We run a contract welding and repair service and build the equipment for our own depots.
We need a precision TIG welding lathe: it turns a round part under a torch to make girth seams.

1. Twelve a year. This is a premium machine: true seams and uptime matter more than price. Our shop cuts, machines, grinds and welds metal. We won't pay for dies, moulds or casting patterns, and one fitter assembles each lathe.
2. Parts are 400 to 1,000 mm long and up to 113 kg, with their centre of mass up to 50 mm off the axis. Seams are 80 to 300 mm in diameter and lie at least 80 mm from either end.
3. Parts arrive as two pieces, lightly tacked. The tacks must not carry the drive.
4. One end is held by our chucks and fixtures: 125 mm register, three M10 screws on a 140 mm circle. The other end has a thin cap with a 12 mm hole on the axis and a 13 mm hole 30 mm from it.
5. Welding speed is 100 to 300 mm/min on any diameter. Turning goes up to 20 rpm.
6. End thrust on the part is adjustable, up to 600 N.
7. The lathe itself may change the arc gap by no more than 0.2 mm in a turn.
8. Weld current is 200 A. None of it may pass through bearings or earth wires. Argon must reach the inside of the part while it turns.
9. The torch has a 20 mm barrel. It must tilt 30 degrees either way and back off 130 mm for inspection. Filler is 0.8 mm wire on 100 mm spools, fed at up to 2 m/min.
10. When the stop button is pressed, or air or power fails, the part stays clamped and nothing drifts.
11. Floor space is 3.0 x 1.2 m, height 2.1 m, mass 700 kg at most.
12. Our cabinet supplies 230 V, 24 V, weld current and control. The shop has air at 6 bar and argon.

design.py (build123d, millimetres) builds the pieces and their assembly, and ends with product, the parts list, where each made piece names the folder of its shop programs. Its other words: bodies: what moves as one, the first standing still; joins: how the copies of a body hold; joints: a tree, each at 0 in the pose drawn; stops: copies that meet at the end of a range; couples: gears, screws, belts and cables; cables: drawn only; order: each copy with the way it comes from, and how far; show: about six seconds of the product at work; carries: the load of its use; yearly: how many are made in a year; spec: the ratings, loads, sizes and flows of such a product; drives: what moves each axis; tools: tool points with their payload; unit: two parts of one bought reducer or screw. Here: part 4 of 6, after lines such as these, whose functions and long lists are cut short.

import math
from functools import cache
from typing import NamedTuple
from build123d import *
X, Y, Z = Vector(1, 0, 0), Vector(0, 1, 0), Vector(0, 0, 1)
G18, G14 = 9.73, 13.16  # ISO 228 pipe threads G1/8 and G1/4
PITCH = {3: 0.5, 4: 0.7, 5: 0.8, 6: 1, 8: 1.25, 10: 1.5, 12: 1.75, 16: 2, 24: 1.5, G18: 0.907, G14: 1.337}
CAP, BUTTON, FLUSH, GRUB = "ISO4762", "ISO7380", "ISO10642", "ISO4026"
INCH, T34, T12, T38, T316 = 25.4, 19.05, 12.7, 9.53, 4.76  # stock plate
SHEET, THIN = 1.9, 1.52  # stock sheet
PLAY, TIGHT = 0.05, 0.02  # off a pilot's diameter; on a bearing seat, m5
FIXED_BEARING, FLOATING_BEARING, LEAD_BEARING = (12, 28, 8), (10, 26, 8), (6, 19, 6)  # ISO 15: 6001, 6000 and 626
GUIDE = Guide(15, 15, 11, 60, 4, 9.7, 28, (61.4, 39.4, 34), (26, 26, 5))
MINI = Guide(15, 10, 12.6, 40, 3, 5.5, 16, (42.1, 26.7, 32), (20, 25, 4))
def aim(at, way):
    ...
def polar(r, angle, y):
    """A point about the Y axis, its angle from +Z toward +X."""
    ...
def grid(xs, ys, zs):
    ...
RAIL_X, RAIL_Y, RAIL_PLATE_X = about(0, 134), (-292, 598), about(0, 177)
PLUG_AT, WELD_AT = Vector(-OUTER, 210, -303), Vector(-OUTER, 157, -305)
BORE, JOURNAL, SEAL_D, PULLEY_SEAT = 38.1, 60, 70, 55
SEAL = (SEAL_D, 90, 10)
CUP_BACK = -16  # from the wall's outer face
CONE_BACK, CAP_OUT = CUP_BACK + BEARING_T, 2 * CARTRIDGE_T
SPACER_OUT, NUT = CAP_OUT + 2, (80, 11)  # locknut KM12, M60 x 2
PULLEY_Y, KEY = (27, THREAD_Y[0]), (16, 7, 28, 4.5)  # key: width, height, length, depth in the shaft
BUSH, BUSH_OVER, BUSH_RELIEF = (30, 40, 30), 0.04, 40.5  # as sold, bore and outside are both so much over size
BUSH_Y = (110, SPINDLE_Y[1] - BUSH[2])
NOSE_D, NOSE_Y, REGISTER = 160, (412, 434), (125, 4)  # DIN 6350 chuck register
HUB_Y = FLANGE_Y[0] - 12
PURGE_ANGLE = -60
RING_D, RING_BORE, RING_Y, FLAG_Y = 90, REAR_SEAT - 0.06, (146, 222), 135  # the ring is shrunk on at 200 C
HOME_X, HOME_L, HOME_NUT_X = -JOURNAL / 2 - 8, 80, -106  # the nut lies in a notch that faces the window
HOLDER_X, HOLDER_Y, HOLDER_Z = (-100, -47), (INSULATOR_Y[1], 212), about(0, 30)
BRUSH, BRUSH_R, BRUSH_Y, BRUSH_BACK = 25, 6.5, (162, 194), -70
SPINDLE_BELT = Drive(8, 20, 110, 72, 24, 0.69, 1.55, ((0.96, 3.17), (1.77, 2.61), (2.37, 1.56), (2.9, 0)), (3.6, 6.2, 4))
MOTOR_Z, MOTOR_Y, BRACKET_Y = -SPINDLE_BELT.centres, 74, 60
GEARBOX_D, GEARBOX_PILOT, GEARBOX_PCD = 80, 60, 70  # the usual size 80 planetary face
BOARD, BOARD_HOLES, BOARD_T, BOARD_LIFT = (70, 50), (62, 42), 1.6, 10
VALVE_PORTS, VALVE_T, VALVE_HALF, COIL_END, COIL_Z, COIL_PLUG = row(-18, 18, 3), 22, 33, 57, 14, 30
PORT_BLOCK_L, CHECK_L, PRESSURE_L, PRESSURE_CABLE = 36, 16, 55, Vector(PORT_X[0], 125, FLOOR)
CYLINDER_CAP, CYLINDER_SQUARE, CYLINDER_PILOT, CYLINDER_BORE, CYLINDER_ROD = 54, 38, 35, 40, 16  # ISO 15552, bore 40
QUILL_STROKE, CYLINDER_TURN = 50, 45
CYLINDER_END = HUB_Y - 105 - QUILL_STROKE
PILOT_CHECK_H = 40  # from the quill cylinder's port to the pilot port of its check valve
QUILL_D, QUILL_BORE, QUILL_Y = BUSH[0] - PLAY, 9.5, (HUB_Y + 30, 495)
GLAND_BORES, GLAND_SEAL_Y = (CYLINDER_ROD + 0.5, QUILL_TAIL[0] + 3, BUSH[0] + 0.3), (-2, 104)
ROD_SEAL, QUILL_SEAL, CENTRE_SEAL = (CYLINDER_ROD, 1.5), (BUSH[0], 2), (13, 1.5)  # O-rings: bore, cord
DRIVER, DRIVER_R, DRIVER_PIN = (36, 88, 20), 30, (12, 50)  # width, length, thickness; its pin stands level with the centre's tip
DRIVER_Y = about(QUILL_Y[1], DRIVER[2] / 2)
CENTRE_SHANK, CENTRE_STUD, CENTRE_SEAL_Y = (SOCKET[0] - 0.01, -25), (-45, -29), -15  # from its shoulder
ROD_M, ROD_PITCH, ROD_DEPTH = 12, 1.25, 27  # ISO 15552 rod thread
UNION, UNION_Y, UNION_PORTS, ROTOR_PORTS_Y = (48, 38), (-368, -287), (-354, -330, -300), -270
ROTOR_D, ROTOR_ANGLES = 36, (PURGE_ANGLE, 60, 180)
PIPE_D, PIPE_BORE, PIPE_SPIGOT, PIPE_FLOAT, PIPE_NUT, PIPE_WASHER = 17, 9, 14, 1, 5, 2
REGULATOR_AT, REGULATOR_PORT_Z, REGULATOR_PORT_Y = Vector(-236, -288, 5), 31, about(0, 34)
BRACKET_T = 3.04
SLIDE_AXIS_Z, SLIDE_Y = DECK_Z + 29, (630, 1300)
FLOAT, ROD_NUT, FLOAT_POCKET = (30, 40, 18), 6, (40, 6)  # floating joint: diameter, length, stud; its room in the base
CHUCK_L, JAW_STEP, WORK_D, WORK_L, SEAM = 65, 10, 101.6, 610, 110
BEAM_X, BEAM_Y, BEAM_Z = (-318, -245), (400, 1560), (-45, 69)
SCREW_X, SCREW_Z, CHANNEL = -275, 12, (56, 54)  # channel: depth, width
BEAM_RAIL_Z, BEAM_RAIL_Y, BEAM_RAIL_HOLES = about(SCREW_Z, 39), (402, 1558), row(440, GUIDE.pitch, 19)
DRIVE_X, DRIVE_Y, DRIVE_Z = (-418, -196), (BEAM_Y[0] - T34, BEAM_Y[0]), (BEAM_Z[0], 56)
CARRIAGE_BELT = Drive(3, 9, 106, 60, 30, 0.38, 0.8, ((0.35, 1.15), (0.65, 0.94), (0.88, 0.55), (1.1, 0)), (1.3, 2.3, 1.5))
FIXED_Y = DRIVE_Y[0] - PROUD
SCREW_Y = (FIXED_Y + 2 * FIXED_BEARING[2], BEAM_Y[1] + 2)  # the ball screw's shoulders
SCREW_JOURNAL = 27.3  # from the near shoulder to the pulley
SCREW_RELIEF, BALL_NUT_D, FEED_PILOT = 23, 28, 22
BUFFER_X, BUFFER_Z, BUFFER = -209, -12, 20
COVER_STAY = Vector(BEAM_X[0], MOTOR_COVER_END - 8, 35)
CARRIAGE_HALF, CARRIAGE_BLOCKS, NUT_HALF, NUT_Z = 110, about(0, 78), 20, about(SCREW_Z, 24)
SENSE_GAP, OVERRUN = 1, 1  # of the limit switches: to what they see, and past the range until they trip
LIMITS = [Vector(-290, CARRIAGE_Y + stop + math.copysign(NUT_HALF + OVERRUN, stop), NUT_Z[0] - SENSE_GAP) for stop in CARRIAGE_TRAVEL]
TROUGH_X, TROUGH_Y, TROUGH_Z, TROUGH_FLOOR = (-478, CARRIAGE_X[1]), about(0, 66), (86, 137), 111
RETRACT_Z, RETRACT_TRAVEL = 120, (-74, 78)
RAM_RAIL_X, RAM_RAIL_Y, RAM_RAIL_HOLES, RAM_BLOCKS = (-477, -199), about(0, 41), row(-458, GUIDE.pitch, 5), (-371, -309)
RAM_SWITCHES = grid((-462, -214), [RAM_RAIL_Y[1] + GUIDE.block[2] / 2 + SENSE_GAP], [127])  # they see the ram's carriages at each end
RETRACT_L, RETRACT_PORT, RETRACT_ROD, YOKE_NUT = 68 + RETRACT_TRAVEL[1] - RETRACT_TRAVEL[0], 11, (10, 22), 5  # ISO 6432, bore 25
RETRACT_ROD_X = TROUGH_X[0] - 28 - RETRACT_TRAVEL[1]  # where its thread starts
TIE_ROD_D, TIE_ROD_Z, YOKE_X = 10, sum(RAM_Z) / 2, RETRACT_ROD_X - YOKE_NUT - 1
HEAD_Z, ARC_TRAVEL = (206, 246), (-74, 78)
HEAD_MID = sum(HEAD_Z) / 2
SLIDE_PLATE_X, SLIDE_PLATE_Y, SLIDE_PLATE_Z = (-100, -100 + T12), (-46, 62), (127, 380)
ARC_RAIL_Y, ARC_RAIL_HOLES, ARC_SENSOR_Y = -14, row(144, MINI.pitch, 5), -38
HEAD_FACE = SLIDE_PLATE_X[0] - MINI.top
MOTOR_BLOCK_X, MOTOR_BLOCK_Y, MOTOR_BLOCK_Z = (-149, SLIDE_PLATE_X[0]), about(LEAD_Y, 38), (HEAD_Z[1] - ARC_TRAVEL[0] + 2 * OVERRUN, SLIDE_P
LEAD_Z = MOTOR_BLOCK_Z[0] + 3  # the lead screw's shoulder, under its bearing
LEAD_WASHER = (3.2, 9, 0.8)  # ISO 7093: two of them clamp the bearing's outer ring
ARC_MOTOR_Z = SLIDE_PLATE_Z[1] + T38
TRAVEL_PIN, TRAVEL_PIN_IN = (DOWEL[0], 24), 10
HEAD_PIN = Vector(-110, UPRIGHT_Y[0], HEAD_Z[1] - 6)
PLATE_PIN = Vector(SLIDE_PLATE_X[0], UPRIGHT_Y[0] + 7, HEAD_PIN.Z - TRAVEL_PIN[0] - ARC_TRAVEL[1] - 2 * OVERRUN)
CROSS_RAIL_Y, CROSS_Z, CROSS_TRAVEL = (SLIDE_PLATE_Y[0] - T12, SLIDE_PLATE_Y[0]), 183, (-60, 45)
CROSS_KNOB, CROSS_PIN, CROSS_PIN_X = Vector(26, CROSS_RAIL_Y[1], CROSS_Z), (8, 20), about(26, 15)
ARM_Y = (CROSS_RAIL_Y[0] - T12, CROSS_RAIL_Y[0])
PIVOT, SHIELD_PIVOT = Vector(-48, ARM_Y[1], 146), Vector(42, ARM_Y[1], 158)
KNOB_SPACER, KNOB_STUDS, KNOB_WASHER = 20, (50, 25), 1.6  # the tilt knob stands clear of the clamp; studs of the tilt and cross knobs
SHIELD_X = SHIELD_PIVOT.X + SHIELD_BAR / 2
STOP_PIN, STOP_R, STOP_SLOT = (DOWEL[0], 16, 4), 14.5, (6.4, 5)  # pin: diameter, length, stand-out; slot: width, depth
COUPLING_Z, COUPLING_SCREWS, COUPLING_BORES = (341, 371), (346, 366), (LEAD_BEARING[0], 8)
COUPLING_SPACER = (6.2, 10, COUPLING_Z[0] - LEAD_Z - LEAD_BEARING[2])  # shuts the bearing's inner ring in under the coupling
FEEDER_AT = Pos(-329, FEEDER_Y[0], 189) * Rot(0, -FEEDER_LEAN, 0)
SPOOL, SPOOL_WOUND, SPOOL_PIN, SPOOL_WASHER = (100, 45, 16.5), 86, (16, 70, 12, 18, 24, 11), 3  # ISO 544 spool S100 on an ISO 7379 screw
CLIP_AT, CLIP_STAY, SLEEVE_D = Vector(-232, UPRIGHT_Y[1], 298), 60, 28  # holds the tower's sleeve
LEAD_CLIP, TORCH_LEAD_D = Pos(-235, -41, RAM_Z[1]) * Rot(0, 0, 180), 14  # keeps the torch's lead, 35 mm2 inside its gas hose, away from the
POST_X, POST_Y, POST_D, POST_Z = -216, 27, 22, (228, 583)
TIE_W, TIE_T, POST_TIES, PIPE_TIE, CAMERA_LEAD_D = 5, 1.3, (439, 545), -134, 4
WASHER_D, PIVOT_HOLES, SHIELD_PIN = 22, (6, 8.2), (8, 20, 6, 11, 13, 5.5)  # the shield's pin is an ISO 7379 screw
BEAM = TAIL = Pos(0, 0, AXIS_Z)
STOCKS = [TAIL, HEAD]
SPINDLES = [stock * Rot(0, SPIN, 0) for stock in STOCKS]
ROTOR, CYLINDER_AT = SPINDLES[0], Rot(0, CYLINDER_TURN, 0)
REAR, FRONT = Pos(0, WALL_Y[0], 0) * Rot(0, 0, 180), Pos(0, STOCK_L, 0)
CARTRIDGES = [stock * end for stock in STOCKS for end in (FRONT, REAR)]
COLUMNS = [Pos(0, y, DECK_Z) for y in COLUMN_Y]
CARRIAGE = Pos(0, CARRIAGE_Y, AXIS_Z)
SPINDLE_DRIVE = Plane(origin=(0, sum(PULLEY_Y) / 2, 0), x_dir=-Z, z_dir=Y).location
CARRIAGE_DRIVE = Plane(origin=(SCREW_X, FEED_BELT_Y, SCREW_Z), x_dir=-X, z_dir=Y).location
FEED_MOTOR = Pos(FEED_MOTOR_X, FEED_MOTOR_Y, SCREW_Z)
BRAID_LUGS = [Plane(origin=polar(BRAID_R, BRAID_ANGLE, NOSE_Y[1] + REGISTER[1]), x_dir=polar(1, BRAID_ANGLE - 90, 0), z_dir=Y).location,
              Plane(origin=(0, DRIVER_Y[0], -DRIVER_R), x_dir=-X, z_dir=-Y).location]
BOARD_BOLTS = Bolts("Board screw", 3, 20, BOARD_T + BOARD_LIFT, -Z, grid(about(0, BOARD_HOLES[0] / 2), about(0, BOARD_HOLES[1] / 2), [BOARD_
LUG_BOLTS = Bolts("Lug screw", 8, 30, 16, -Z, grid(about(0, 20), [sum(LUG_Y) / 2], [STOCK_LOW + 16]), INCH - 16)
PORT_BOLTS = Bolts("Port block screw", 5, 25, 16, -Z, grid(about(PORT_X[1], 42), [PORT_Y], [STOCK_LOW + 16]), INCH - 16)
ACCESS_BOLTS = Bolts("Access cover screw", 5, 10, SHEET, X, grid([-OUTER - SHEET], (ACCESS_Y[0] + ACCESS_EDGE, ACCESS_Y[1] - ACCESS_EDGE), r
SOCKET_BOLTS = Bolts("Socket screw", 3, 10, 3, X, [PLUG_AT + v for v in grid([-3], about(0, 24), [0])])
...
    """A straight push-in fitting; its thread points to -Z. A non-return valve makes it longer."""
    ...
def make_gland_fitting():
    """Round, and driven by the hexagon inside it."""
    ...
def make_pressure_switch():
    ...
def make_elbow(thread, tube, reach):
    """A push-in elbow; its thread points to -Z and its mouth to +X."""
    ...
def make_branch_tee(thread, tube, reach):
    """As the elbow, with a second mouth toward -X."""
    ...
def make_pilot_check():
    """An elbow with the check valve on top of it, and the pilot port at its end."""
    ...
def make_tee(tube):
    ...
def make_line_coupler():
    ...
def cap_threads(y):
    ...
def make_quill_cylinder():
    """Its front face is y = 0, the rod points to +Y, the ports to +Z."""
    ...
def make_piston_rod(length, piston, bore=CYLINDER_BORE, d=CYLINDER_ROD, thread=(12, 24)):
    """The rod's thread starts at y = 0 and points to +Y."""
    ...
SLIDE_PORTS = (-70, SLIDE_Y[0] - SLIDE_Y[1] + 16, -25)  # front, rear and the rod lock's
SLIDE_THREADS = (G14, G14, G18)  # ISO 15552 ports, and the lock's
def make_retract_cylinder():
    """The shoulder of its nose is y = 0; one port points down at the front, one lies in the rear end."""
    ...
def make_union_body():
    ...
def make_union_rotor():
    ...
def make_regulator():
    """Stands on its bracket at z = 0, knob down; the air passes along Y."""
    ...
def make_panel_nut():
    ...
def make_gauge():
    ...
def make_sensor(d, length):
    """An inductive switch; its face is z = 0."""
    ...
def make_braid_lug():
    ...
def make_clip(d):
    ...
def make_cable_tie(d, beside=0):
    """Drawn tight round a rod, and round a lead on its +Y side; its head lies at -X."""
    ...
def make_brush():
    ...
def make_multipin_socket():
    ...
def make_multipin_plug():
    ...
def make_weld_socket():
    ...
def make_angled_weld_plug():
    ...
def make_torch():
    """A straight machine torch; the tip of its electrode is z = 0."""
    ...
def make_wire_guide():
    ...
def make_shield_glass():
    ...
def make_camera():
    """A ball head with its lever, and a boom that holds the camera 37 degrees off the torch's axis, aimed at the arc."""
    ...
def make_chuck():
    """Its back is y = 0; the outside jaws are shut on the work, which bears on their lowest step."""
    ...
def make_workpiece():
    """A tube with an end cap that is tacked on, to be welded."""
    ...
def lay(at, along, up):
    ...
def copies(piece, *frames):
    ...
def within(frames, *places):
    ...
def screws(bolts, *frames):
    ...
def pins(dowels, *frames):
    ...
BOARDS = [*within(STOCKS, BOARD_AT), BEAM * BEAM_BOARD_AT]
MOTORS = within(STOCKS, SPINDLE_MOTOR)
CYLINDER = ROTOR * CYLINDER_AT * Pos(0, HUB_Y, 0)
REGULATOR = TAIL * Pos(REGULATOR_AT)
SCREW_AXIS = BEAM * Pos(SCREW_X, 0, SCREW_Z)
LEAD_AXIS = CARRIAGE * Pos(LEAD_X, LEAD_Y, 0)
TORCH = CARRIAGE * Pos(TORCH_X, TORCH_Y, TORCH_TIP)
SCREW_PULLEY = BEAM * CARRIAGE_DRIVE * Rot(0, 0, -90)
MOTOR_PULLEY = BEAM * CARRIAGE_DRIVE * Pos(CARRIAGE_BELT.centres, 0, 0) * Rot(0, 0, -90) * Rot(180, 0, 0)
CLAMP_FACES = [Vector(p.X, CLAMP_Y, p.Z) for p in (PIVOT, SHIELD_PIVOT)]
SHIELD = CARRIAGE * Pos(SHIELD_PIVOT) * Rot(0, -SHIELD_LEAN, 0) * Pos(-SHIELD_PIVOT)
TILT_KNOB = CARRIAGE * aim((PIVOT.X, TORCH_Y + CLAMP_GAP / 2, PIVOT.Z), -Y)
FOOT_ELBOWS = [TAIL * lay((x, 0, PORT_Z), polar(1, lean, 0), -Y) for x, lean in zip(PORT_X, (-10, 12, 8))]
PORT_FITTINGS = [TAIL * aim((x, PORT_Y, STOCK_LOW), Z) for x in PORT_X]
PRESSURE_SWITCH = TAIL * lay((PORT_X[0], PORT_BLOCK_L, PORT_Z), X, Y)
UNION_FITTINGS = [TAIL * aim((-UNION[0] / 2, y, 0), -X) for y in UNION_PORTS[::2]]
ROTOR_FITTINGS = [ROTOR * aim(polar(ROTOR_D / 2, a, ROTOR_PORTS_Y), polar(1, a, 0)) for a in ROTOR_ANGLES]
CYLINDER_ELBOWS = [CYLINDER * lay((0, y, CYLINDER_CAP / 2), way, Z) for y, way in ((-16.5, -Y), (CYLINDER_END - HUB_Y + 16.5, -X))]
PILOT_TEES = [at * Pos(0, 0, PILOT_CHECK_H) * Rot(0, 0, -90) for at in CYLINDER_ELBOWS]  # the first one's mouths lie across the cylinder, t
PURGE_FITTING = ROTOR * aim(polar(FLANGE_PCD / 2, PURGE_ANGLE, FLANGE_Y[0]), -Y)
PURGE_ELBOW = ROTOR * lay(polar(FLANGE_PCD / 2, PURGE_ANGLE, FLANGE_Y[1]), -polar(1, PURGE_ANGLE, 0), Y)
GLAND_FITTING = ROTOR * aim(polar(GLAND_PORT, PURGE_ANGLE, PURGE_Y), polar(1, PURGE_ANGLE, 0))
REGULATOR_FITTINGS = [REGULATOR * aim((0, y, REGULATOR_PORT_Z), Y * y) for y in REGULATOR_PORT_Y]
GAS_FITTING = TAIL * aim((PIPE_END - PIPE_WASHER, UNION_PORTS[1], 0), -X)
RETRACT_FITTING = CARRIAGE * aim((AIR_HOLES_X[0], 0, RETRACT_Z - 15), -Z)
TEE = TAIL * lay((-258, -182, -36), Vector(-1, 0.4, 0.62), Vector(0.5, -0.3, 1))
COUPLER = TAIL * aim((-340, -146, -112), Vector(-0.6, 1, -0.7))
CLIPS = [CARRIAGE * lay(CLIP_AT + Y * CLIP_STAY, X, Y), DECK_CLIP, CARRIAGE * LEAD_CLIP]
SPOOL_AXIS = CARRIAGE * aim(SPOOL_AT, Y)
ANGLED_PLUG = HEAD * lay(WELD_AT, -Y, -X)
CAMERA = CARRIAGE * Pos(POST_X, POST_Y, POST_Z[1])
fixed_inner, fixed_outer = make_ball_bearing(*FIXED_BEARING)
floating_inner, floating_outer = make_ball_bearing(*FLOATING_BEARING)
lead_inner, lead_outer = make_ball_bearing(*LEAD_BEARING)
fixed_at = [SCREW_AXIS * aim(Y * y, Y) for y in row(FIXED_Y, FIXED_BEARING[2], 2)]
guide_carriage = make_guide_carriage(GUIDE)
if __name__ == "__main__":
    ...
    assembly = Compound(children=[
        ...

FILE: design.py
        *screws(ACCESS_BOLTS, *STOCKS),  # Access cover screw
        *copies(make_multipin_socket(), *within(STOCKS, Pos(PLUG_AT))),  # Multipin socket
        *screws(SOCKET_BOLTS, *STOCKS),  # Socket screw
        *copies(make_weld_socket(), *within(STOCKS, aim(WELD_AT, -X))),  # Weld socket
        *copies(make_multipin_plug(), *within(STOCKS, Pos(PLUG_AT))),  # Multipin plug
        ANGLED_PLUG * make_angled_weld_plug(),  # Angled weld plug-1
        *copies(make_junction_board(), *BOARDS),  # Junction board
        *copies(make_sleeve(3.2, 6, BOARD_LIFT), *within(BOARDS, *[Pos(s.X, s.Y, -BOARD_LIFT) for s in BOARD_BOLTS.seats])),  # Board spacer
        *screws(BOARD_BOLTS, *BOARDS),  # Board screw

        *copies(make_cartridge(), *CARTRIDGES),  # Cartridge
        *copies(make_bearing_liner(), *CARTRIDGES),  # Bearing liner
        *copies(make_bearing_cup(), *within(CARTRIDGES, Pos(0, CUP_BACK, 0))),  # Bearing cup
        *copies(make_bearing_cone(), *within(CARTRIDGES, Pos(0, CUP_BACK, 0))),  # Bearing cone
        *copies(make_bearing_cap(), *CARTRIDGES),  # Bearing cap
        *copies(make_lip_seal(), *within(CARTRIDGES, Pos(0, CAP_OUT - SEAL[2], 0))),  # Lip seal
        *screws(CARTRIDGE_BOLTS, *CARTRIDGES),  # Cartridge screw
        *copies(make_spindle(), *SPINDLES),  # Spindle
        *copies(make_seal_spacer(), *within(SPINDLES, REAR)),  # Seal spacer
        *copies(make_locknut(), *within(SPINDLES, REAR * Pos(0, SPACER_OUT, 0))),  # Locknut
        *copies(make_key(), *within(SPINDLES, Pos(0, sum(PULLEY_Y) / 2, PULLEY_SEAT / 2 - KEY[3]))),  # Spindle key
        *copies(make_spindle_pulley(), *within(STOCKS, SPINDLE_DRIVE * Rot(0, 0, KEY_TURN))),  # Spindle pulley
        *copies(make_collar(), *SPINDLES),  # Collar
        *screws(COLLAR_BOLTS, *SPINDLES),  # Collar screw
        *copies(make_flange(), *SPINDLES),  # Flange
        *screws(FLANGE_BOLTS, SPINDLES[1]),  # Flange screw
        *copies(make_nose_plate(), *SPINDLES),  # Nose plate
        *screws(NOSE_BOLTS, *SPINDLES),  # Nose screw
        *copies(make_return_ring(), *SPINDLES),  # Return ring
        *screws(FLAG_BOLTS, *SPINDLES),  # Flag screw
        *copies(make_insulator(), *STOCKS),  # Insulator
        *copies(make_sleeve(6.4, 12, 1.6), *within(STOCKS, *[aim(s, b.way) for b in (HOLDER_BOLTS, INSULATOR_BOLTS) for s in b.seats])),  # Insulator washer
        *screws(INSULATOR_BOLTS, *STOCKS),  # Insulator screw
        *copies(make_brush_holder(), *STOCKS),  # Brush holder
        *screws(HOLDER_BOLTS, *STOCKS),  # Holder screw
        *copies(make_brush(), *within(STOCKS, *[Pos(0, y, 0) for y in BRUSH_Y])),  # Brush
        *copies(make_brush_spring(), *within(STOCKS, *[aim((HOLDER_X[0], y, 0), X) for y in BRUSH_Y])),  # Brush spring
        *copies(make_brush_cap(), *STOCKS),  # Brush cap
        *screws(BRUSH_BOLTS, *STOCKS),  # Brush cap screw
        *copies(make_sensor(12, HOME_L), *within(STOCKS, aim((HOME_X, FLAG_Y, 0), -X))),  # Home sensor
        *copies(make_nut(12, 17, 4), *within(STOCKS, lay((HOME_NUT_X, FLAG_Y, 0), Z, -X))),  # Sensor nut
        *copies(make_motor_bracket(), *STOCKS),  # Motor bracket
        *copies(make_sleeve(8.4, 16, BRACKET_BOLTS.washer), *within(STOCKS, *[aim(s, Y) for s in BRACKET_BOLTS.seats])),  # Bracket washer
        *screws(BRACKET_BOLTS, *STOCKS),  # Motor bracket screw
        *copies(servo_case((GEARBOX_D, 96), (60, 125), GEARBOX_PILOT - PLAY, 25, GEARBOX_BOLTS), *MOTORS),  # Spindle motor
        *copies(make_spindle_motor_shaft(), *MOTORS),  # Spindle motor shaft
        *screws(GEARBOX_BOLTS, *MOTORS),  # Gearbox screw
        *copies(make_motor_pulley(), *within(STOCKS, SPINDLE_DRIVE * Pos(SPINDLE_BELT.centres, 0, 0) * Rot(0, 0, 180))),  # Motor pulley
        *copies(make_sleeve(6.4, 24, PULLEY_BOLTS.grip), *within(MOTORS, aim(PULLEY_BOLTS.seats[0], Y))),  # Pulley washer
        *screws(PULLEY_BOLTS, *MOTORS),  # Pulley screw
        *copies(make_belt(SPINDLE_BELT), *within(STOCKS, SPINDLE_DRIVE)),  # Spindle belt
        SPINDLES[1] * Pos(0, NOSE_Y[1], 0) * make_chuck(),  # Chuck-1
        *screws(CHUCK_BOLTS, SPINDLES[1]),  # Chuck screw
        SPINDLES[1] * Pos(0, NOSE_Y[1] + CHUCK_L + JAW_STEP, 0) * make_workpiece(),  # Workpiece-1

        TAIL * make_rod_lug(),  # Rod lug-1
        *screws(LUG_BOLTS, TAIL),  # Lug screw
        TAIL * make_port_block(),  # Port block-1
        *screws(PORT_BOLTS, TAIL),  # Port block screw
        *copies(make_fitting(6, 6, 4), *PORT_FITTINGS[:2]),  # Port fitting
        PORT_FITTINGS[2] * make_fitting(6, 6, 4, CHECK_L),  # Check valve-1
        PRESSURE_SWITCH * make_pressure_switch(),  # Pressure switch-1
        *copies(make_elbow(G18, 8, 6), *FOOT_ELBOWS),  # Foot elbow
        *copies(make_bush(BUSH[0] + BUSH_OVER, BUSH[1] + BUSH_OVER, BUSH[2]), *[ROTOR * aim(Y * y, Y) for y in BUSH_Y]),  # Quill bush
        ROTOR * make_quill(),  # Quill-1
        ROTOR * make_quill_key(),  # Quill key-1
        *screws(KEY_BOLTS, ROTOR),  # Quill key screw
        ROTOR * Rot(0, PURGE_ANGLE, 0) * make_gas_gland(),  # Gas gland-1
        ROTOR * aim(Y * GLAND_SEAL_Y[0], Y) * make_o_ring(*ROD_SEAL),  # Rod seal-1
        ROTOR * aim(Y * GLAND_SEAL_Y[1], Y) * make_o_ring(*QUILL_SEAL),  # Quill seal-1
        GLAND_FITTING * make_gland_fitting(),  # Gland fitting-1
        ROTOR * make_driver(),  # Driver-1
        ROTOR * aim((0, DRIVER_Y[0], DRIVER_R), Y) * make_pin(*DRIVER_PIN),  # Driver pin-1
        *copies(make_braid_lug(), *within([ROTOR], *BRAID_LUGS)),  # Braid lug
        *screws(BRAID_BOLTS, *within([ROTOR], *BRAID_LUGS)),  # Braid screw
        ROTOR * Pos(0, DRIVER_Y[1], 0) * make_centre(),  # Centre-1
        ROTOR * aim(Y * (DRIVER_Y[1] + CENTRE_SEAL_Y), Y) * make_o_ring(*CENTRE_SEAL),  # Centre seal-1
        ROTOR * make_hub(),  # Hub-1
        *screws(HUB_BOLTS, ROTOR),  # Hub screw
        CYLINDER * make_quill_cylinder(),  # Quill cylinder-1
        ROTOR * Pos(0, QUILL_Y[0], 0) * make_piston_rod(63 + QUILL_STROKE, 39),  # Quill rod-1
        *screws(CYLINDER_BOLTS, ROTOR),  # Quill cylinder screw
        *copies(make_pilot_check(), *CYLINDER_ELBOWS),  # Pilot check
        *copies(make_branch_tee(5, 4, 4), *PILOT_TEES),  # Pilot tee
        ROTOR * make_union_adapter(),  # Union adapter-1
        *screws(ADAPTER_BOLTS, ROTOR),  # Adapter screw
        ROTOR * make_union_rotor(),  # Union rotor-1
        TAIL * make_union_body(),  # Union body-1
        *screws(ROTOR_BOLTS, ROTOR),  # Union screw
        *copies(make_fitting(5, 4, 4), *ROTOR_FITTINGS),  # Rotor fitting
        PURGE_FITTING * make_fitting(6, 4, 4),  # Purge fitting-1
        PURGE_ELBOW * make_elbow(6, 4, 4),  # Purge elbow-1
        *copies(make_fitting(G18, 8, 6), *UNION_FITTINGS),  # Union fitting
        TAIL * aim(Y * UNION_PORTS[1], X) * make_torque_pipe(),  # Torque pipe-1
        TAIL * lay((-UNION[0] / 2, UNION_PORTS[1], 0), Z, -X) * make_nut(G14, 19, PIPE_NUT),  # Pipe nut-1
        TAIL * lay((PIPE_TIE, UNION_PORTS[1], 0), Z, X) * make_cable_tie(PIPE_D),  # Pipe tie-1
        GAS_FITTING * Pos(0, 0, -PIPE_WASHER) * make_sleeve(10.5, 20, PIPE_WASHER),  # Pipe washer-1
        GAS_FITTING * make_fitting(10, 6, 12),  # Gas fitting-1
        TAIL * make_side_bar(),  # Side bar-1
        *screws(BAR_BOLTS, TAIL),  # Side bar screw
        TAIL * make_regulator_bracket(),  # Regulator bracket-1
        *screws(REGULATOR_BOLTS, TAIL),  # Regulator bracket screw
        REGULATOR * make_regulator(),  # Regulator-1
        REGULATOR * Pos(0, 0, -BRACKET_T - 10) * make_panel_nut(),  # Regulator nut-1
        REGULATOR * aim((25, 0, REGULATOR_PORT_Z), X) * make_gauge(),  # Gauge-1
        *copies(make_fitting(G14, 8, 8), *REGULATOR_FITTINGS),  # Regulator fitting
        TEE * make_tee(8),  # Air tee-1
        COUPLER * make_line_coupler(),  # Line coupler-1

        *copies(make_column_foot(), *COLUMNS),  # Column foot
        *copies(make_column_tube(), *COLUMNS),  # Column tube
        *copies(make_gusset(), *COLUMNS),  # Gusset
        *copies(make_column_head(), *COLUMNS),  # Column head
        *screws(COLUMN_BOLTS, *COLUMNS),  # Column screw
        BEAM * make_beam(),  # Beam-1
        *screws(BEAM_BOLTS, *COLUMNS),  # Beam screw
        *copies(make_rail(GUIDE, BEAM_RAIL_Y, BEAM_RAIL_HOLES), *[BEAM * lay((BEAM_X[1], BEAM_RAIL_Y[0], z), Y, X) for z in BEAM_RAIL_Z]),  # Beam rail
        *screws(BEAM_RAIL_BOLTS, BEAM),  # Beam rail screw
        *copies(guide_carriage, *[CARRIAGE * lay((BEAM_X[1], y, z), Y, X) for z in BEAM_RAIL_Z for y in CARRIAGE_BLOCKS]),  # Beam carriage
        BEAM * make_drive_plate(),  # Drive plate-1
        *screws(END_BOLTS[0], BEAM),  # Drive plate screw
        *pins(END_DOWELS[0], BEAM),  # Drive plate dowel
        *pins(END_DOWELS[1], BEAM),  # End plate dowel
        BEAM * make_end_plate(),  # End plate-1
        *screws(END_BOLTS[1], BEAM),  # End plate screw
        SCREW_AXIS * make_ball_screw(),  # Ball screw-1
        CARRIAGE * Pos(SCREW_X, -NUT_HALF, SCREW_Z) * make_ball_nut(),  # Ball nut-1
        *copies(fixed_inner, *fixed_at),  # Fixed bearing inner
        *copies(fixed_outer, *fixed_at),  # Fixed bearing outer
        SCREW_AXIS * aim(Y * SCREW_Y[1], Y) * floating_inner,  # Floating bearing inner-1
        SCREW_AXIS * aim(Y * SCREW_Y[1], Y) * floating_outer,  # Floating bearing outer-1
        SCREW_AXIS * aim(Y * (SCREW_Y[1] + 8), Y) * make_circlip(),  # Circlip-1
        SCREW_AXIS * aim(Y * FIXED_Y, -Y) * make_screw_locknut(),  # Screw locknut-1
        BEAM * make_bearing_retainer(),  # Bearing retainer-1
        *screws(RETAINER_BOLTS, BEAM),  # Retainer screw
        BEAM * FEED_MOTOR * servo_case((44, 60), (40, 75), FEED_PILOT, 8, FEED_MOTOR_BOLTS),  # Carriage motor-1
        BEAM * FEED_MOTOR * aim(Y * 26.9, -Y) * make_pin(8, 58),  # Carriage motor shaft-1
        *screws(FEED_MOTOR_BOLTS, BEAM * FEED_MOTOR),  # Carriage motor screw

        SCREW_PULLEY * make_small_pulley(CARRIAGE_BELT.large, 10, 33, CARRIAGE_BELT.phases[0] + 90),  # Screw pulley-1
        MOTOR_PULLEY * make_small_pulley(CARRIAGE_BELT.small, 8, 20, -CARRIAGE_BELT.phases[1] - 90),  # Carriage motor pulley-1
        *copies(make_screw(GRUB, 4, 6), *[at * aim((r + 6, 0, SMALL_HUB), X) for at, r in ((SCREW_PULLEY, 5), (MOTOR_PULLEY, 4))]),  # Pulley set screw
        BEAM * CARRIAGE_DRIVE * make_belt(CARRIAGE_BELT),  # Carriage belt-1
        BEAM * make_belt_cover(),  # Belt cover-1
        *screws(BELT_COVER_BOLTS, BEAM),  # Belt cover screw
        BEAM * aim(COVER_STAY, -X) * make_standoff(BEAM_X[0] - DRIVE_X[0]),  # Cover stay-1
        *screws(STAY_BOLTS, BEAM),  # Cover stay screw
        BEAM * make_motor_cover(),  # Motor cover-1
        *screws(MOTOR_COVER_BOLTS, BEAM),  # Motor cover screw
        BEAM * make_beam_cover(),  # Beam cover-1
        *screws(BEAM_COVER_BOLTS, BEAM),  # Beam cover screw
        BEAM * make_beam_guard(),  # Beam guard-1
        *screws(GUARD_BOLTS, BEAM),  # Guard screw
        *copies(make_buffer(), *[BEAM * aim((BUFFER_X, y, BUFFER_Z), Y * way) for y, way in zip(BEAM_Y, (1, -1))]),  # Buffer
        *copies(make_sensor(8, 45), *[BEAM * aim(at, -Z) for at in LIMITS],
                CARRIAGE * aim((SLIDE_PLATE_X[0] - SENSE_GAP, ARC_SENSOR_Y, HEAD_MID), -X), *[CARRIAGE * aim(at, Y) for at in RAM_SWITCHES]),  # Limit switch
        *copies(make_nut(8, 13, 4), *[BEAM * aim((at.X, at.Y, BEAM_Z[0]), -Z) for at in LIMITS],
                CARRIAGE * aim((HEAD_FACE - 20, ARC_SENSOR_Y, HEAD_MID), -X), *[CARRIAGE * aim((at.X, TROUGH_Y[1], at.Z), Y) for at in RAM_SWITCHES]),  # Switch nut

        CARRIAGE * make_nut_bracket(),  # Nut bracket-1
        *screws(NUT_BOLTS, CARRIAGE),  # Ball nut screw
        CARRIAGE * make_carriage_plate(),  # Carriage plate-1
        *screws(CARRIAGE_BOLTS, CARRIAGE),  # Carriage screw
        *screws(NUT_BRACKET_BOLTS, CARRIAGE),  # Nut bracket screw
        CARRIAGE * make_trough(),  # Trough-1
        *pins(TROUGH_DOWELS, CARRIAGE),  # Trough dowel
        *screws(TROUGH_BOLTS, CARRIAGE),  # Trough screw
        *copies(make_rail(GUIDE, RAM_RAIL_X, RAM_RAIL_HOLES), *[CARRIAGE * Pos(RAM_RAIL_X[0], y, TROUGH_FLOOR) for y in RAM_RAIL_Y]),  # Ram rail
        *screws(RAM_RAIL_BOLTS, CARRIAGE),  # Ram rail screw
        *copies(guide_carriage, *[CARRIAGE * Pos(x, y, TROUGH_FLOOR) for y in RAM_RAIL_Y for x in RAM_BLOCKS]),  # Ram carriage
        CARRIAGE * make_cylinder_plate(),  # Cylinder plate-1
        *screws(NOSE_PLATE_BOLTS, CARRIAGE),  # Cylinder plate screw
        CARRIAGE * Pos(TROUGH_X[0], 0, RETRACT_Z) * Rot(0, 0, 90) * make_retract_cylinder(),  # Retract cylinder-1
        CARRIAGE * lay((RETRACT_ROD_X, 0, RETRACT_Z), Y, Z) * make_piston_rod(TROUGH_X[0] + 22 - RETRACT_TRAVEL[0] - RETRACT_ROD_X, 24, 25, 10, RETRACT_ROD),  # Retract rod-1
        RETRACT_FITTING * make_fitting(G18, 6, 6),  # Retract fitting-1
        CARRIAGE * aim((TROUGH_X[0] - T12, 0, RETRACT_Z), -X) * make_nut(22, 27, 8),  # Cylinder nut-1
        CARRIAGE * make_ram(),  # Ram-1
        *screws(RAM_BOLTS, CARRIAGE),  # Ram screw
        CARRIAGE * aim((YOKE_X, 0, TIE_ROD_Z), X) * make_tie_rod(),  # Tie rod-1
        CARRIAGE * make_yoke(),  # Yoke-1
        *screws(YOKE_BOLTS, CARRIAGE),  # Yoke screw
        *copies(make_nut(RETRACT_ROD[0], 16, YOKE_NUT), *[CARRIAGE * aim((x, 0, RETRACT_Z), -X) for x in (YOKE_X + YOKE_NUT, YOKE_X - T38)]),  # Yoke nut
        CARRIAGE * make_upright(),  # Upright-1
        *screws(UPRIGHT_BOLTS, CARRIAGE),  # Upright screw
        CARRIAGE * make_feeder_plate(),  # Feeder plate-1
        *screws(FEEDER_BOLTS, CARRIAGE),  # Feeder plate screw
        CARRIAGE * FEEDER_AT * make_feed_unit(),  # Feed unit-1
        CARRIAGE * FEEDER_AT * Pos(0, 0, -4) * make_feed_pinion(),  # Feed pinion-1
        *screws(FEED_UNIT_BOLTS, CARRIAGE * FEEDER_AT),  # Feed unit screw
        CARRIAGE * make_feeder_cover(),  # Feeder cover-1
        *screws(FEEDER_COVER_BOLTS, CARRIAGE),  # Feeder cover screw
        *copies(make_sleeve(17, 30, SPOOL_WASHER), SPOOL_AXIS, SPOOL_AXIS * Pos(0, 0, SPOOL_WASHER + SPOOL[1])),  # Spool washer
        SPOOL_AXIS * Pos(0, 0, SPOOL_WASHER) * make_wire_spool(),  # Wire spool-1
        SPOOL_AXIS * Pos(0, 0, 2 * SPOOL_WASHER + SPOOL[1]) * make_spool_drag_spring(),  # Spool drag spring-1
        SPOOL_AXIS * make_shoulder_screw(*SPOOL_PIN),  # Spool pin-1
        CARRIAGE * aim(CLIP_AT, Y) * make_standoff(CLIP_STAY),  # Clip stay-1
        *copies(make_clip(SLEEVE_D), *CLIPS[:2]),  # Sleeve clip
        CLIPS[2] * make_clip(TORCH_LEAD_D),  # Lead clip-1
        *screws(CLIP_BOLTS, *CLIPS),  # Sleeve clip screw
        CARRIAGE * make_post_foot(),  # Post foot-1
        *screws(POST_FOOT_BOLTS, CARRIAGE),  # Post foot screw
        CARRIAGE * Pos(POST_X, POST_Y, POST_Z[0]) * make_post(),  # Post-1
        *screws(POST_BOLTS, CARRIAGE),  # Post screw
        CAMERA * make_camera(),  # Camera-1
        *copies(make_cable_tie(POST_D, CAMERA_LEAD_D), *[CARRIAGE * Pos(POST_X, POST_Y, z) for z in POST_TIES]),  # Post tie
        CARRIAGE * make_cable_mast(),  # Cable mast-1
        *screws(MAST_BOLTS, CARRIAGE),  # Mast screw

        CARRIAGE * make_slide_head(),  # Slide head-1
        *pins(HEAD_DOWELS, CARRIAGE),  # Slide head dowel
        *screws(HEAD_BOLTS, CARRIAGE),  # Slide head screw
        CARRIAGE * lay((SLIDE_PLATE_X[0], ARC_RAIL_Y, HEAD_MID), Z, -X) * make_guide_carriage(MINI),  # Arc carriage-1
        *screws(ARC_BLOCK_BOLTS, CARRIAGE),  # Arc carriage screw
        CARRIAGE * lay((SLIDE_PLATE_X[0], ARC_RAIL_Y, SLIDE_PLATE_Z[0]), Z, -X) * make_rail(MINI, (SLIDE_PLATE_Z[0], MOTOR_BLOCK_Z[0]), ARC_RAIL_HOLES),  # Arc rail-1
        *screws(ARC_RAIL_BOLTS, CARRIAGE),  # Arc rail screw
        CARRIAGE * make_slide_plate(),  # Slide plate-1
        *copies(make_pin(*TRAVEL_PIN), *[CARRIAGE * aim(at - way * TRAVEL_PIN_IN, way) for at, way in ((HEAD_PIN, Y), (PLATE_PIN, -X))]),  # Travel pin
        CARRIAGE * make_motor_block(),  # Motor block-1
        *screws(MOTOR_BLOCK_BOLTS, CARRIAGE),  # Motor block screw
        LEAD_AXIS * Pos(0, 0, LEAD_Z) * lead_inner,  # Lead bearing inner-1
        LEAD_AXIS * Pos(0, 0, LEAD_Z) * lead_outer,  # Lead bearing outer-1
        *copies(make_sleeve(*LEAD_WASHER), *[CARRIAGE * Pos(s) for s in LEAD_BEARING_BOLTS.seats]),  # Lead bearing washer
        *screws(LEAD_BEARING_BOLTS, CARRIAGE),  # Lead bearing screw
        LEAD_AXIS * Pos(0, 0, LEAD_Z + LEAD_BEARING[2]) * make_sleeve(*COUPLING_SPACER),  # Coupling spacer-1
        LEAD_AXIS * Pos(0, 0, LEAD_Z) * make_lead_screw(),  # Lead screw-1
        LEAD_AXIS * Pos(0, 0, HEAD_Z[0]) * make_lead_nut(),  # Lead nut-1
        *screws(LEAD_NUT_BOLTS, CARRIAGE),  # Lead nut screw
        LEAD_AXIS * make_coupling(),  # Coupling-1
        *copies(make_screw(GRUB, 4, 6), *[LEAD_AXIS * aim((-d / 2 - 6, 0, z), -X) for d, z in zip(COUPLING_BORES, COUPLING_SCREWS)]),  # Coupling set screw
        CARRIAGE * make_motor_plate(),  # Motor plate-1
        *screws(MOTOR_PLATE_BOLTS, CARRIAGE),  # Motor plate screw
        LEAD_AXIS * Pos(0, 0, ARC_MOTOR_Z) * make_arc_motor(),  # Arc motor-1
        LEAD_AXIS * Pos(0, 0, ARC_MOTOR_Z - 31) * make_pin(8, 50.9),  # Arc motor shaft-1
        *screws(ARC_MOTOR_BOLTS, CARRIAGE),  # Arc motor screw
        CARRIAGE * make_swivel_arm(),  # Swivel arm-1
        *copies(make_pin(*CROSS_PIN), *[CARRIAGE * aim((x, ARM_Y[1] - CROSS_PIN[1] / 2, CROSS_Z), Y) for x in CROSS_PIN_X]),  # Cross pin
        CARRIAGE * make_cross_rail(),  # Cross rail-1
        *screws(CROSS_RAIL_BOLTS, CARRIAGE),  # Cross rail screw
        CARRIAGE * aim(CROSS_KNOB, Y) * make_sleeve(6.4, 18, KNOB_WASHER),  # Cross washer-1
        CARRIAGE * aim(CROSS_KNOB + Y * KNOB_WASHER, Y) * make_star_knob(KNOB_STUDS[1]),  # Cross knob-1
        *copies(make_friction_washer(), *[CARRIAGE * Pos(p) for p in CLAMP_FACES]),  # Friction washer
        TILT_KNOB * make_sleeve(6.4, 16, KNOB_SPACER),  # Knob spacer-1
        TILT_KNOB * Pos(0, 0, KNOB_SPACER) * make_star_knob(KNOB_STUDS[0]),  # Star knob-1
        CARRIAGE * aim(SHIELD_PIVOT, Y) * make_disc_stack(16, PIVOT_HOLES[1], 0.6, 7, SHIELD_PIN[1] - THIN - T12),  # Shield spring-1
        CARRIAGE * aim(CLAMP_FACES[1], Y) * make_shoulder_screw(*SHIELD_PIN),  # Shield pin-1
        *copies(make_pin(*STOP_PIN[:2]), *[frame * aim(at + Y * (THIN + STOP_PIN[2]), -Y) for frame, at in zip((CARRIAGE, SHIELD), STOP_PINS)]),  # Stop pin
        CARRIAGE * make_torch_clamp(),  # Torch clamp-1
        CARRIAGE * make_clamp_cap(),  # Clamp cap-1
        *screws(CLAMP_BOLTS, CARRIAGE),  # Torch clamp screw
        TORCH * make_torch(),  # Torch-1
        TORCH * make_wire_guide(),  # Wire guide-1
        SHIELD * make_shield_bar(),  # Shield bar-1
        SHIELD * make_shield_frame(),  # Shield frame-1
        *screws(SHIELD_BOLTS, SHIELD),  # Shield screw
        SHIELD * Pos(SHIELD_X + SHEET, 0, 0) * make_shield_glass(),  # Shield glass-1
    ])


# ---------------------------------------------------------------- The product
ALUMINIUM, STEEL, STAINLESS, LAMINATE = "aluminium 6061-T6", "mild steel S235", "stainless steel 304", "phenolic laminate"
BLACK, DECK_GREY = "#141414 paint", "#3c4043 paint"
MADE = {
    (STEEL, BLACK): ["Backbone", "Cross tube", "Leg", "Foot plate", "Column foot", "Column tube", "Gusset", "Column head", "Motor cover", "Cable mast",
                     "Regulator bracket", "Shield frame", "Yoke", "Bearing retainer", "Beam guard"],
    (STEEL, DECK_GREY): ["Deck", "Rail plate"],
    (LAMINATE, "#8a6a50 plastic"): ["Side bar"],
    ("steel C45", "blackened steel"): ["Cartridge", "Nose plate", "Tie rod", "Quill key", "Driver"],
    (ALUMINIUM, BLACK): ["Stop block", "Riser", "Cylinder foot", "Base plate", "Service side", "Plain side", "Front plate", "Top plate", "Rod lug", "Port block",
                         "Beam", "Drive plate", "End plate", "Belt cover", "Carriage plate", "Trough", "Cylinder plate", "Ram", "Upright",
                         "Feeder cover", "Bearing wall", "Post", "Slide head", "Slide plate", "Motor block", "Cross rail", "Swivel arm", "Shield bar"],
    (ALUMINIUM, "aluminium"): ["Cleat", "Motor bracket", "Bearing cap", "Collar", "Union adapter", "Nut bracket", "Post foot", "Motor plate", "Gas gland"],
    ("aluminium 5052-H32", BLACK): ["End cover", "Access cover"],
    (STAINLESS, "stainless steel"): ["Spindle", "Seal spacer", "Beam cover", "Riser shim"],
    ("stainless steel 420", "ground steel"): ["Centre"],
    (STAINLESS, "#a39e92 steel"): ["Flange", "Hub", "Torque pipe"],
    ("alloy steel 42CrMo4", "ground steel"): ["Quill"],
    ("copper", "copper"): ["Return ring", "Brush cap"],
    ("brass C360", "brass"): ["Brush holder"],
    ("spring steel", "steel"): ["Brush spring", "Spool drag spring"],
    (LAMINATE, "#4a3222 plastic"): ["Insulator", "Torch clamp", "Clamp cap", "Friction washer", "Bearing liner"],
    ("FR4", "green"): ["Junction board"],
    ("acetal", "black plastic"): ["Feeder plate"],
}


def male(d, start, end, pitch=None):
    return {"male": True, "d": d, "pitch": pitch or PITCH[d], "from": list(start), "to": list(end)}


def female(d, starts, way, depth, pitch=None):
    return [{"male": False, "d": d, "pitch": pitch or PITCH[d], "from": list(s), "to": list(Vector(s) + way * depth)} for s in starts]


def bought(name, material, finish, grams, *threaded, **more):
    return {"bought": name, "material": material, "finish": finish, "grams": grams, **({"threads": list(threaded)} if threaded else {}), **more}


def fitting(name, thread, reach, finish, pitch=None):
    return bought(f"push-in {name}, 10 bar", "brass", finish, round(thread ** 2 / 6), male(thread, Z * 0, Z * -reach, pitch))


def guide_pair(place, guide, span, size, grams_a_metre, grams):
    name = f"profile rail and carriage {size}, {span[1] - span[0]} long"
    return {f"{place} rail": bought(name, "bearing steel", "ground steel", round(grams_a_metre * (span[1] - span[0]) / 1000)),
            f"{place} carriage": bought(name, "bearing steel", "grey steel", grams, *female(guide.screw, carriage_holes(guide), -Z, guide.holes[2]))}


SPINDLE_SERVO = "AC servo motor 230 V 200 W 3000 rpm with encoder and 50:1 planetary gearbox, 29 N m, and a spring-applied brake of 0.6 N m on the motor"
CARRIAGE_SERVO = "AC servo motor 230 V 100 W 3000 rpm with encoder and 5:1 planetary gearbox, 1.5 N m"
ARC_GEARMOTOR = "DC servo gearmotor 24 V 40 W 300 rpm with encoder, 0.9 N m"
FEED_UNIT = "DC gear motor 24 V 20 W 55 rpm with encoder and four-roll wire feed head, 3 N m"
QUILL_CYLINDER = "ISO 15552 tie-rod air cylinder 40 x 50, 754 N at 6 bar"
STOCK_CYLINDER = "ISO 15552 air cylinder 40 x 500, 754 N at 6 bar, with a spring-applied rod lock of 2.5 kN and a stroke encoder"
RETRACT_CYLINDER = "ISO 6432 round air cylinder 25 x 152, rear port on the axis, 295 N at 6 bar"
BALL_SCREW, LEAD_SCREW = "ball screw and nut 16 x 5, thread 1165 long, 13.5 kN", "lead screw and nut Tr10 x 2, thread 198 long"
ROTARY_UNION, MAIN_BEARING = "rotary union, three passages, 10 bar", "precision tapered roller bearing 30212 P5, bore 60, outside 110, 23.75 wide"
MULTIPIN, WELD_CONNECTOR = "rectangular connector, 15 poles and earth, 250 V 10 A, screw-locked", "weld cable connector 50 to 70 mm2, 400 A"
AIR_REGULATOR = "air pressure regulator G1/4, 0 to 10 bar, with panel nut"
COIL_SOCKETS = [male(8, (side * COIL_END, 0, COIL_Z), (side * (COIL_END + 7), 0, COIL_Z), 1) for side in (1, -1)]
ROD_THREAD, QUILL_CYLINDER_L = male(ROD_M, Y * 0, Y * 24, ROD_PITCH), HUB_Y - CYLINDER_END
BOUGHT = {
    "Levelling foot": bought("all-steel machine foot with M16 stud, 80 across, 1500 kg", "zinc steel", "zinc steel", 220, male(16, Z * 35, Z * 115)),
    "Foot nut": {"bought": "ISO4032 M16"},
    "Yoke nut": {"bought": "ISO4035 M10x1.25"},
    "Tube plug": bought("ribbed tube plug 100 x 100", "LDPE", "black plastic", 60),
    **guide_pair("Stock", GUIDE, RAIL_Y, "15", 1450, 180),
    **guide_pair("Beam", GUIDE, BEAM_RAIL_Y, "15", 1450, 180),
    **guide_pair("Ram", GUIDE, RAM_RAIL_X, "15", 1450, 180),
    **guide_pair("Arc", MINI, (SLIDE_PLATE_Z[0], MOTOR_BLOCK_Z[0]), "miniature 15", 1060, 59),
    "Slide cylinder": bought(STOCK_CYLINDER, "aluminium", "aluminium", 2300, *female(6, cap_threads(0), -Y, 16), *female(6, cap_threads(SLIDE_Y[0] - SLIDE_Y[1]), Y, 16),
                             *[t for d, y in zip(SLIDE_THREADS, SLIDE_PORTS) for t in female(d, [(-CYLINDER_CAP / 2, y, 0)], X, 9)]),
    "Slide encoder": bought(STOCK_CYLINDER, "PBT", "#7a1418 plastic", 40),
    "Floating joint": bought("floating joint for piston rods, M12 x 1.25, 0.75 mm and 5 degrees of float, 4.4 kN", "steel", "blackened steel", 160,
                             male(ROD_M, Z * 0, Z * -FLOAT[2], ROD_PITCH), *female(ROD_M, [Z * FLOAT[1]], -Z, 15, ROD_PITCH)),
    "Rod nut": {"bought": "ISO4035 M12x1.25"},
    "Slide rod": bought(STOCK_CYLINDER, "steel", "chrome", 1150, ROD_THREAD),
    "Quill cylinder": bought(QUILL_CYLINDER, "aluminium", "aluminium", 650, *female(6, cap_threads(0), -Y, 16), *female(6, cap_threads(-QUILL_CYLINDER_L), Y, 16),
                             *female(G14, grid([0], (-16.5, 16.5 - QUILL_CYLINDER_L), [CYLINDER_CAP / 2]), -Z, 9)),
    "Quill rod": bought(QUILL_CYLINDER, "steel", "chrome", 300, ROD_THREAD),
    "Retract cylinder": bought(RETRACT_CYLINDER, "stainless steel", "stainless steel", 260, male(22, Y * 0, Y * 22, 1.5),
                               *female(G18, [(0, -RETRACT_PORT, -15)], Z, 8), *female(G18, [Y * -RETRACT_L], Y, 8)),
    "Retract rod": bought(RETRACT_CYLINDER, "stainless steel", "chrome", 160, male(RETRACT_ROD[0], Y * 0, Y * RETRACT_ROD[1], 1.25)),
    "Cylinder nut": bought("nose nut M22 x 1.5", "steel", "zinc steel", 14, *female(22, [Z * 0], Z, 8, 1.5)),
    "Clamp valve": bought("pneumatic solenoid valve 5/3, vented middle, both coils on one plug, 6 mm push-in, 24 V DC 3 W", "aluminium", "aluminium", 190, COIL_SOCKETS[0]),
    "Slide valve": bought("pneumatic solenoid valve 5/3, closed middle, with throttles, 6 mm push-in, 24 V DC 3 W", "aluminium", "aluminium", 210, *COIL_SOCKETS),
    "Retract valve": bought("pneumatic solenoid valve 5/3, closed middle, with throttles, both coils on one plug, 6 mm push-in, 24 V DC 3 W", "aluminium", "black paint", 190, COIL_SOCKETS[0]),
    "Lock valve": bought("pneumatic solenoid valve 3/2, normally vented, 6 mm push-in, 24 V DC 3 W", "aluminium", "aluminium", 140, COIL_SOCKETS[0]),
    "Dump valve": bought("pneumatic soft-start and dump solenoid valve 3/2, normally vented, 6 mm push-in, 24 V DC 3 W", "aluminium", "aluminium", 160, COIL_SOCKETS[0]),
    "Check valve": fitting("non-return valve M6, 6 mm tube", 6, 4, "nickel"),
    "Pressure switch": bought("adjustable pressure switch G1/8, 1 to 10 bar, 24 V, PNP", "brass", "nickel", 60, male(G18, Z * 0, Z * -6)),
    "Air manifold": bought("push-in air manifold, one inlet, three outlets, 6 mm", "aluminium", "black paint", 70),
    "Coil plug": bought("M8 cable plug connector, 3 poles, keyed, 4 A", "PUR", "black plastic", 6, *female(8, [Z * 0], Z, 8, 1)),
    "Earth terminal": bought("uninsulated earth cable lug, stud hole 6.4, 6 mm2", "copper", "tin", 2),
    "Earth washer": bought("toothed lock washer DIN 6797 A 6.4", "steel", "zinc steel", 0.3),
    "Retract fitting": fitting("fitting G1/8, 6 mm tube", G18, 6, "nickel"),
    "Line elbow": fitting("elbow G1/8, 6 mm tube", G18, 6, "nickel"),
    "Slide elbow": fitting("elbow G1/4, 6 mm tube", G14, 8, "nickel"),
    "Foot elbow": fitting("elbow G1/8, 8 mm tube", G18, 6, "nickel"),
    "Pilot check": bought("pilot-operated check valve with throttle G1/4, reduced to 4 mm tube, pilot port M5, pilot from 1 bar, 10 bar", "brass", "nickel", 60,
                          male(G14, Z * 0, Z * -8), *female(5, [Z * PILOT_CHECK_H], -Z, 5)),
    "Pilot tee": fitting("branch tee M5, 4 mm tube", 5, 4, "nickel"),
    "Purge elbow": fitting("elbow M6, 4 mm tube", 6, 4, "nickel"),
    "Port fitting": fitting("fitting M6, 6 mm tube", 6, 4, "nickel"),
    "Rotor fitting": fitting("fitting M5, 4 mm tube", 5, 4, "nickel"),
    "Purge fitting": fitting("fitting M6, 4 mm tube", 6, 4, "nickel"),
    "Gland fitting": fitting("fitting M5 with gasket, round, inner hexagon, 4 mm tube", 5, 4, "nickel"),
    **{name: {"bought": f"ORING {bore}x{cord}"} for name, (bore, cord) in (("Rod seal", ROD_SEAL), ("Quill seal", QUILL_SEAL), ("Centre seal", CENTRE_SEAL))},
    "Union fitting": fitting("fitting G1/8, 8 mm tube", G18, 6, "brass"),
    "Regulator fitting": fitting("fitting G1/4, 8 mm tube", G14, 8, "brass"),
    "Gas fitting": fitting("fitting M10 x 1, long coated thread, 6 mm tube", 10, 12, "nickel", 1),
    "Pipe washer": {"bought": "ISO7089 M10"},
    "Pipe nut": bought("sealing locknut G1/4 with PTFE ring, 19 across flats", "brass", "brass", 7, *female(G14, [Z * 0], Z, PIPE_NUT)),
    "Air tee": bought("push-in tee, 8 mm run, 6 mm branch", "PBT", "black plastic", 7),  # it and the coupler hang in their hoses
    "Line coupler": bought("in-line quick coupler, 6 mm tube", "brass", "nickel", 40),
    "Union rotor": bought(ROTARY_UNION, "stainless steel", "#8c7a60 steel", 520, *[t for a in ROTOR_ANGLES for t in female(5, [polar(ROTOR_D / 2, a, ROTOR_PORTS_Y)], -polar(1, a, 0), 6)]),
    "Union body": bought(ROTARY_UNION, "aluminium", "nickel", 320, *[t for y, d in zip(UNION_PORTS, (G18, G14, G18)) for t in female(d, [(-UNION[0] / 2, y, 0)], X, 12)]),
    "Regulator": bought(AIR_REGULATOR, "zinc", "black paint", 420, male(42, Z * 0, Z * -14, 1.5), *female(G18, [(25, 0, REGULATOR_PORT_Z)], -X, 9),
                        *[t for y in REGULATOR_PORT_Y for t in female(G14, [(0, y, REGULATOR_PORT_Z)], Y * -math.copysign(1, y), 10)]),
    "Regulator nut": bought("panel nut M42 x 1.5", "acetal", "black plastic", 7, *female(42, [Z * 0], Z, 10, 1.5)),
    "Gauge": bought("back-entry pressure gauge 50, 0 to 10 bar, G1/8", "steel", "#303030 paint", 90, male(G18, Z * 0, Z * -8)),
    "Multipin socket": bought(MULTIPIN, "aluminium", "#77776f paint", 45),
    "Multipin plug": bought(MULTIPIN, "aluminium", "#77776f paint", 80),
    "Weld socket": bought(WELD_CONNECTOR, "brass", "black plastic", 130, male(24, Z * 0, Z * -INCH)),
    "Angled weld plug": bought(WELD_CONNECTOR, "brass", "black rubber", 200),
    "Board spacer": bought("spacer sleeve 3.2 x 6 x 10", "PA6", "white plastic", 0.3),
    "Bearing cup": bought(MAIN_BEARING, "bearing steel 100Cr6", "ground steel", 290),
    "Bearing cone": bought(MAIN_BEARING, "bearing steel 100Cr6", "ground steel", 590),
    "Lip seal": bought("shaft seal 70 x 90 x 10, form A", "rubber NBR", "black rubber", 38),
    "Locknut": bought("bearing locknut KM12, M60 x 2, self-locking", "steel", "bright steel", 160, *female(JOURNAL, [Y * 0], Y, NUT[1], 2)),
    "Spindle key": bought("parallel key 16 x 7 x 28, DIN 6885 low form", "steel C45", "bright steel", 21),
    "Spindle pulley": bought("timing pulley HTD 8M, 72 teeth, 20 mm belt, bore 55, keyway", "aluminium", "aluminium", 1850),
    "Motor pulley": bought("timing pulley HTD 8M, 24 teeth, 20 mm belt, bore 20, keyway", "steel", "blackened steel", 560),
    "Spindle belt": bought("timing belt round-tooth 8 mm, 20 wide, endless, 880 long, 110 teeth, high-power grade for 1400 N of pull", "rubber", "black rubber", 84, flexible=True),
    "Pulley washer": bought("shaft end washer 6.4 x 24 x 4", "steel", "zinc steel", 13),
    "Spindle motor": bought(SPINDLE_SERVO, "steel", "black paint", 4100, *female(6, [s + Y * GEARBOX_BOLTS.grip for s in GEARBOX_BOLTS.seats], Y, 12)),
    "Spindle motor shaft": bought(SPINDLE_SERVO, "steel", "bright steel", 240, *female(6, [Y * (PULLEY_Y[0] - MOTOR_Y + 1)], Y, 16)),
    "Insulator washer": {"bought": "ISO7089 M6"},
    "Bracket washer": {"bought": "ISO7089 M8"},
    "Riser washer": {"bought": "ISO7089 M8"},
    "Brush": bought("copper-graphite brush 25 x 25 x 27 with its pigtail, 125 A", "copper graphite", "#5a4034 paint", 80),
    "Home sensor": bought("inductive proximity switch M12 x 1, range 4 mm, 24 V, PNP", "brass", "nickel", 30, male(12, Z * 0, Z * (HOME_L - 5), 1)),
    "Limit switch": bought("inductive proximity switch M8 x 1, range 2 mm on all metals, 24 V, PNP", "stainless steel", "stainless steel", 12, male(8, Z * 0, Z * 40, 1)),
    "Sensor nut": bought("sensor nut M12 x 1, 17 across flats", "brass", "nickel", 4, *female(12, [Z * 0], Z, 4, 1)),
    "Switch nut": bought("sensor nut M8 x 1, 13 across flats", "stainless steel", "stainless steel", 3, *female(8, [Z * 0], Z, 4, 1)),
    "Quill bush": bought("oil-free bronze bush with graphite plugs, bore 30, outside 40, 30 long", "bronze", "bronze", 125),
    "Driver pin": bought(f"hardened dowel pin {DRIVER_PIN[0]} m6 x {DRIVER_PIN[1]}, steel, ISO 8734", "bearing steel", "ground steel", 44),
    "Braid lug": bought("tubular cable lug 50 mm2, stud hole 8.4", "copper", "tin", 25),
    "Chuck": bought("three-jaw self-centring chuck 160 with outside jaws, register 125, front mounting", "steel", "ground steel", 8900),
    "Workpiece": bought("stainless tube 101.6 x 2 with its end cap", "stainless steel", "stainless steel", 3100, prop=True),
    "Ball screw": bought(BALL_SCREW, "bearing steel", "bright steel", 1750, male(16, Y * SCREW_Y[0], Y * SCREW_Y[1], 5), male(12, Y * (SCREW_Y[0] - SCREW_JOURNAL), Y * FIXED_Y, 1)),
    "Ball nut": bought(BALL_SCREW, "bearing steel", "grey steel", 220, *female(16, [Y * -10], Y, 50, 5)),
    **{f"{place} bearing {ring}": {"bought": f"BEARING {size}"} for place, size in (("Fixed", 6001), ("Floating", 6000), ("Lead", 626)) for ring in ("inner", "outer")},
    "Circlip": bought("external circlip 10, DIN 471", "spring steel", "blackened steel", 0.4, flexible=True),
    "Screw locknut": bought("self-locking collar nut M12 x 1, 17 across flats", "steel", "blackened steel", 7, *female(12, [Z * 0], Z, 8, 1)),
    "Carriage motor": bought(CARRIAGE_SERVO, "steel", "black paint", 900, *female(4, [s + Y * FEED_MOTOR_BOLTS.grip for s in FEED_MOTOR_BOLTS.seats], Y, 8)),
    "Carriage motor shaft": bought(CARRIAGE_SERVO, "steel", "bright steel", 23),
    "Screw pulley": bought("HTD 3M belt pulley, 60 teeth, for a 9 mm belt, bore 10, one set screw", "aluminium", "aluminium", 99, *female(4, [(5, 0, SMALL_HUB)], X, 11.5)),

    "Carriage motor pulley": bought("HTD 3M belt pulley, 30 teeth, for a 9 mm belt, bore 8, one set screw", "aluminium", "aluminium", 24, *female(4, [(4, 0, SMALL_HUB)], X, 6)),
    "Pulley set screw": {"bought": "ISO4026 M4x6"},
    "Carriage belt": bought("timing belt round-tooth 3 mm, 9 wide, endless, 318 long, 106 teeth", "rubber", "black rubber", 7, flexible=True),
    "Buffer": bought("rubber buffer 20 x 20, stud M6", "rubber", "black rubber", 14, male(6, Z * 0, Z * -16)),
    "Feed unit": bought(FEED_UNIT, "steel", "grey steel", 620),
    "Feed pinion": bought(FEED_UNIT, "steel", "bright steel", 20),
    "Wire spool": bought("spool S100 with 1 kg of 0.8 mm filler wire", "stainless steel", "#202020 plastic", 1050),
    "Spool pin": bought("shoulder screw 16 x 70, M12, ISO 7379, 12.9", "alloy steel", "blackened steel", 160, male(SPOOL_PIN[2], Z * 0, Z * -SPOOL_PIN[3])),  # tight on its shoulder
    "Spool washer": {"bought": "ISO7089 M16"},
    "Shield pin": bought("shoulder screw 8 x 20, M6, ISO 7379, 12.9", "alloy steel", "blackened steel", 15, male(SHIELD_PIN[2], Z * 0, Z * -SHIELD_PIN[3])),
    "Shield spring": bought("disc spring DIN 2093 B, 16 x 8.2 x 0.6, seven in series, free 7.4, 300 N at 5.8", "spring steel", "blackened steel", 5, flexible=True),
    **{name: bought(f"hexagon standoff M6 x {length}, male-female", "steel", "blackened steel", round(0.65 * length), male(6, Z * 0, Z * -10), *female(6, [Z * length], -Z, 12))
       for name, length in (("Cover stay", BEAM_X[0] - DRIVE_X[0]), ("Clip stay", CLIP_STAY))},
    "Sleeve clip": bought("cable clamp, rubber-lined P-clip 28, for M6", "steel", "black rubber", 14),
    "Lead clip": bought(f"cable clamp, rubber-lined P-clip {TORCH_LEAD_D}, for M6", "steel", "black rubber", 9),
    "Post tie": bought("cable tie 4.8 x 160", "PA6", "black plastic", 1, flexible=True),
    "Pipe tie": bought("cable tie 4.8 x 160", "PA6", "#b09050 plastic", 1, flexible=True),
    "Travel pin": {"bought": f"ISO2338 {TRAVEL_PIN[0]}x{TRAVEL_PIN[1]}"},
    "Camera": bought("arc viewing camera 24 V 2 W on a boom with ball head, stud M8", "aluminium", "#404040 paint", 340, male(8, Z * 0, Z * -12)),
    "Lead screw": bought(LEAD_SCREW, "steel", "bright steel", 110, male(10, Z * 0, Z * (SLIDE_PLATE_Z[0] - LEAD_Z), 2)),
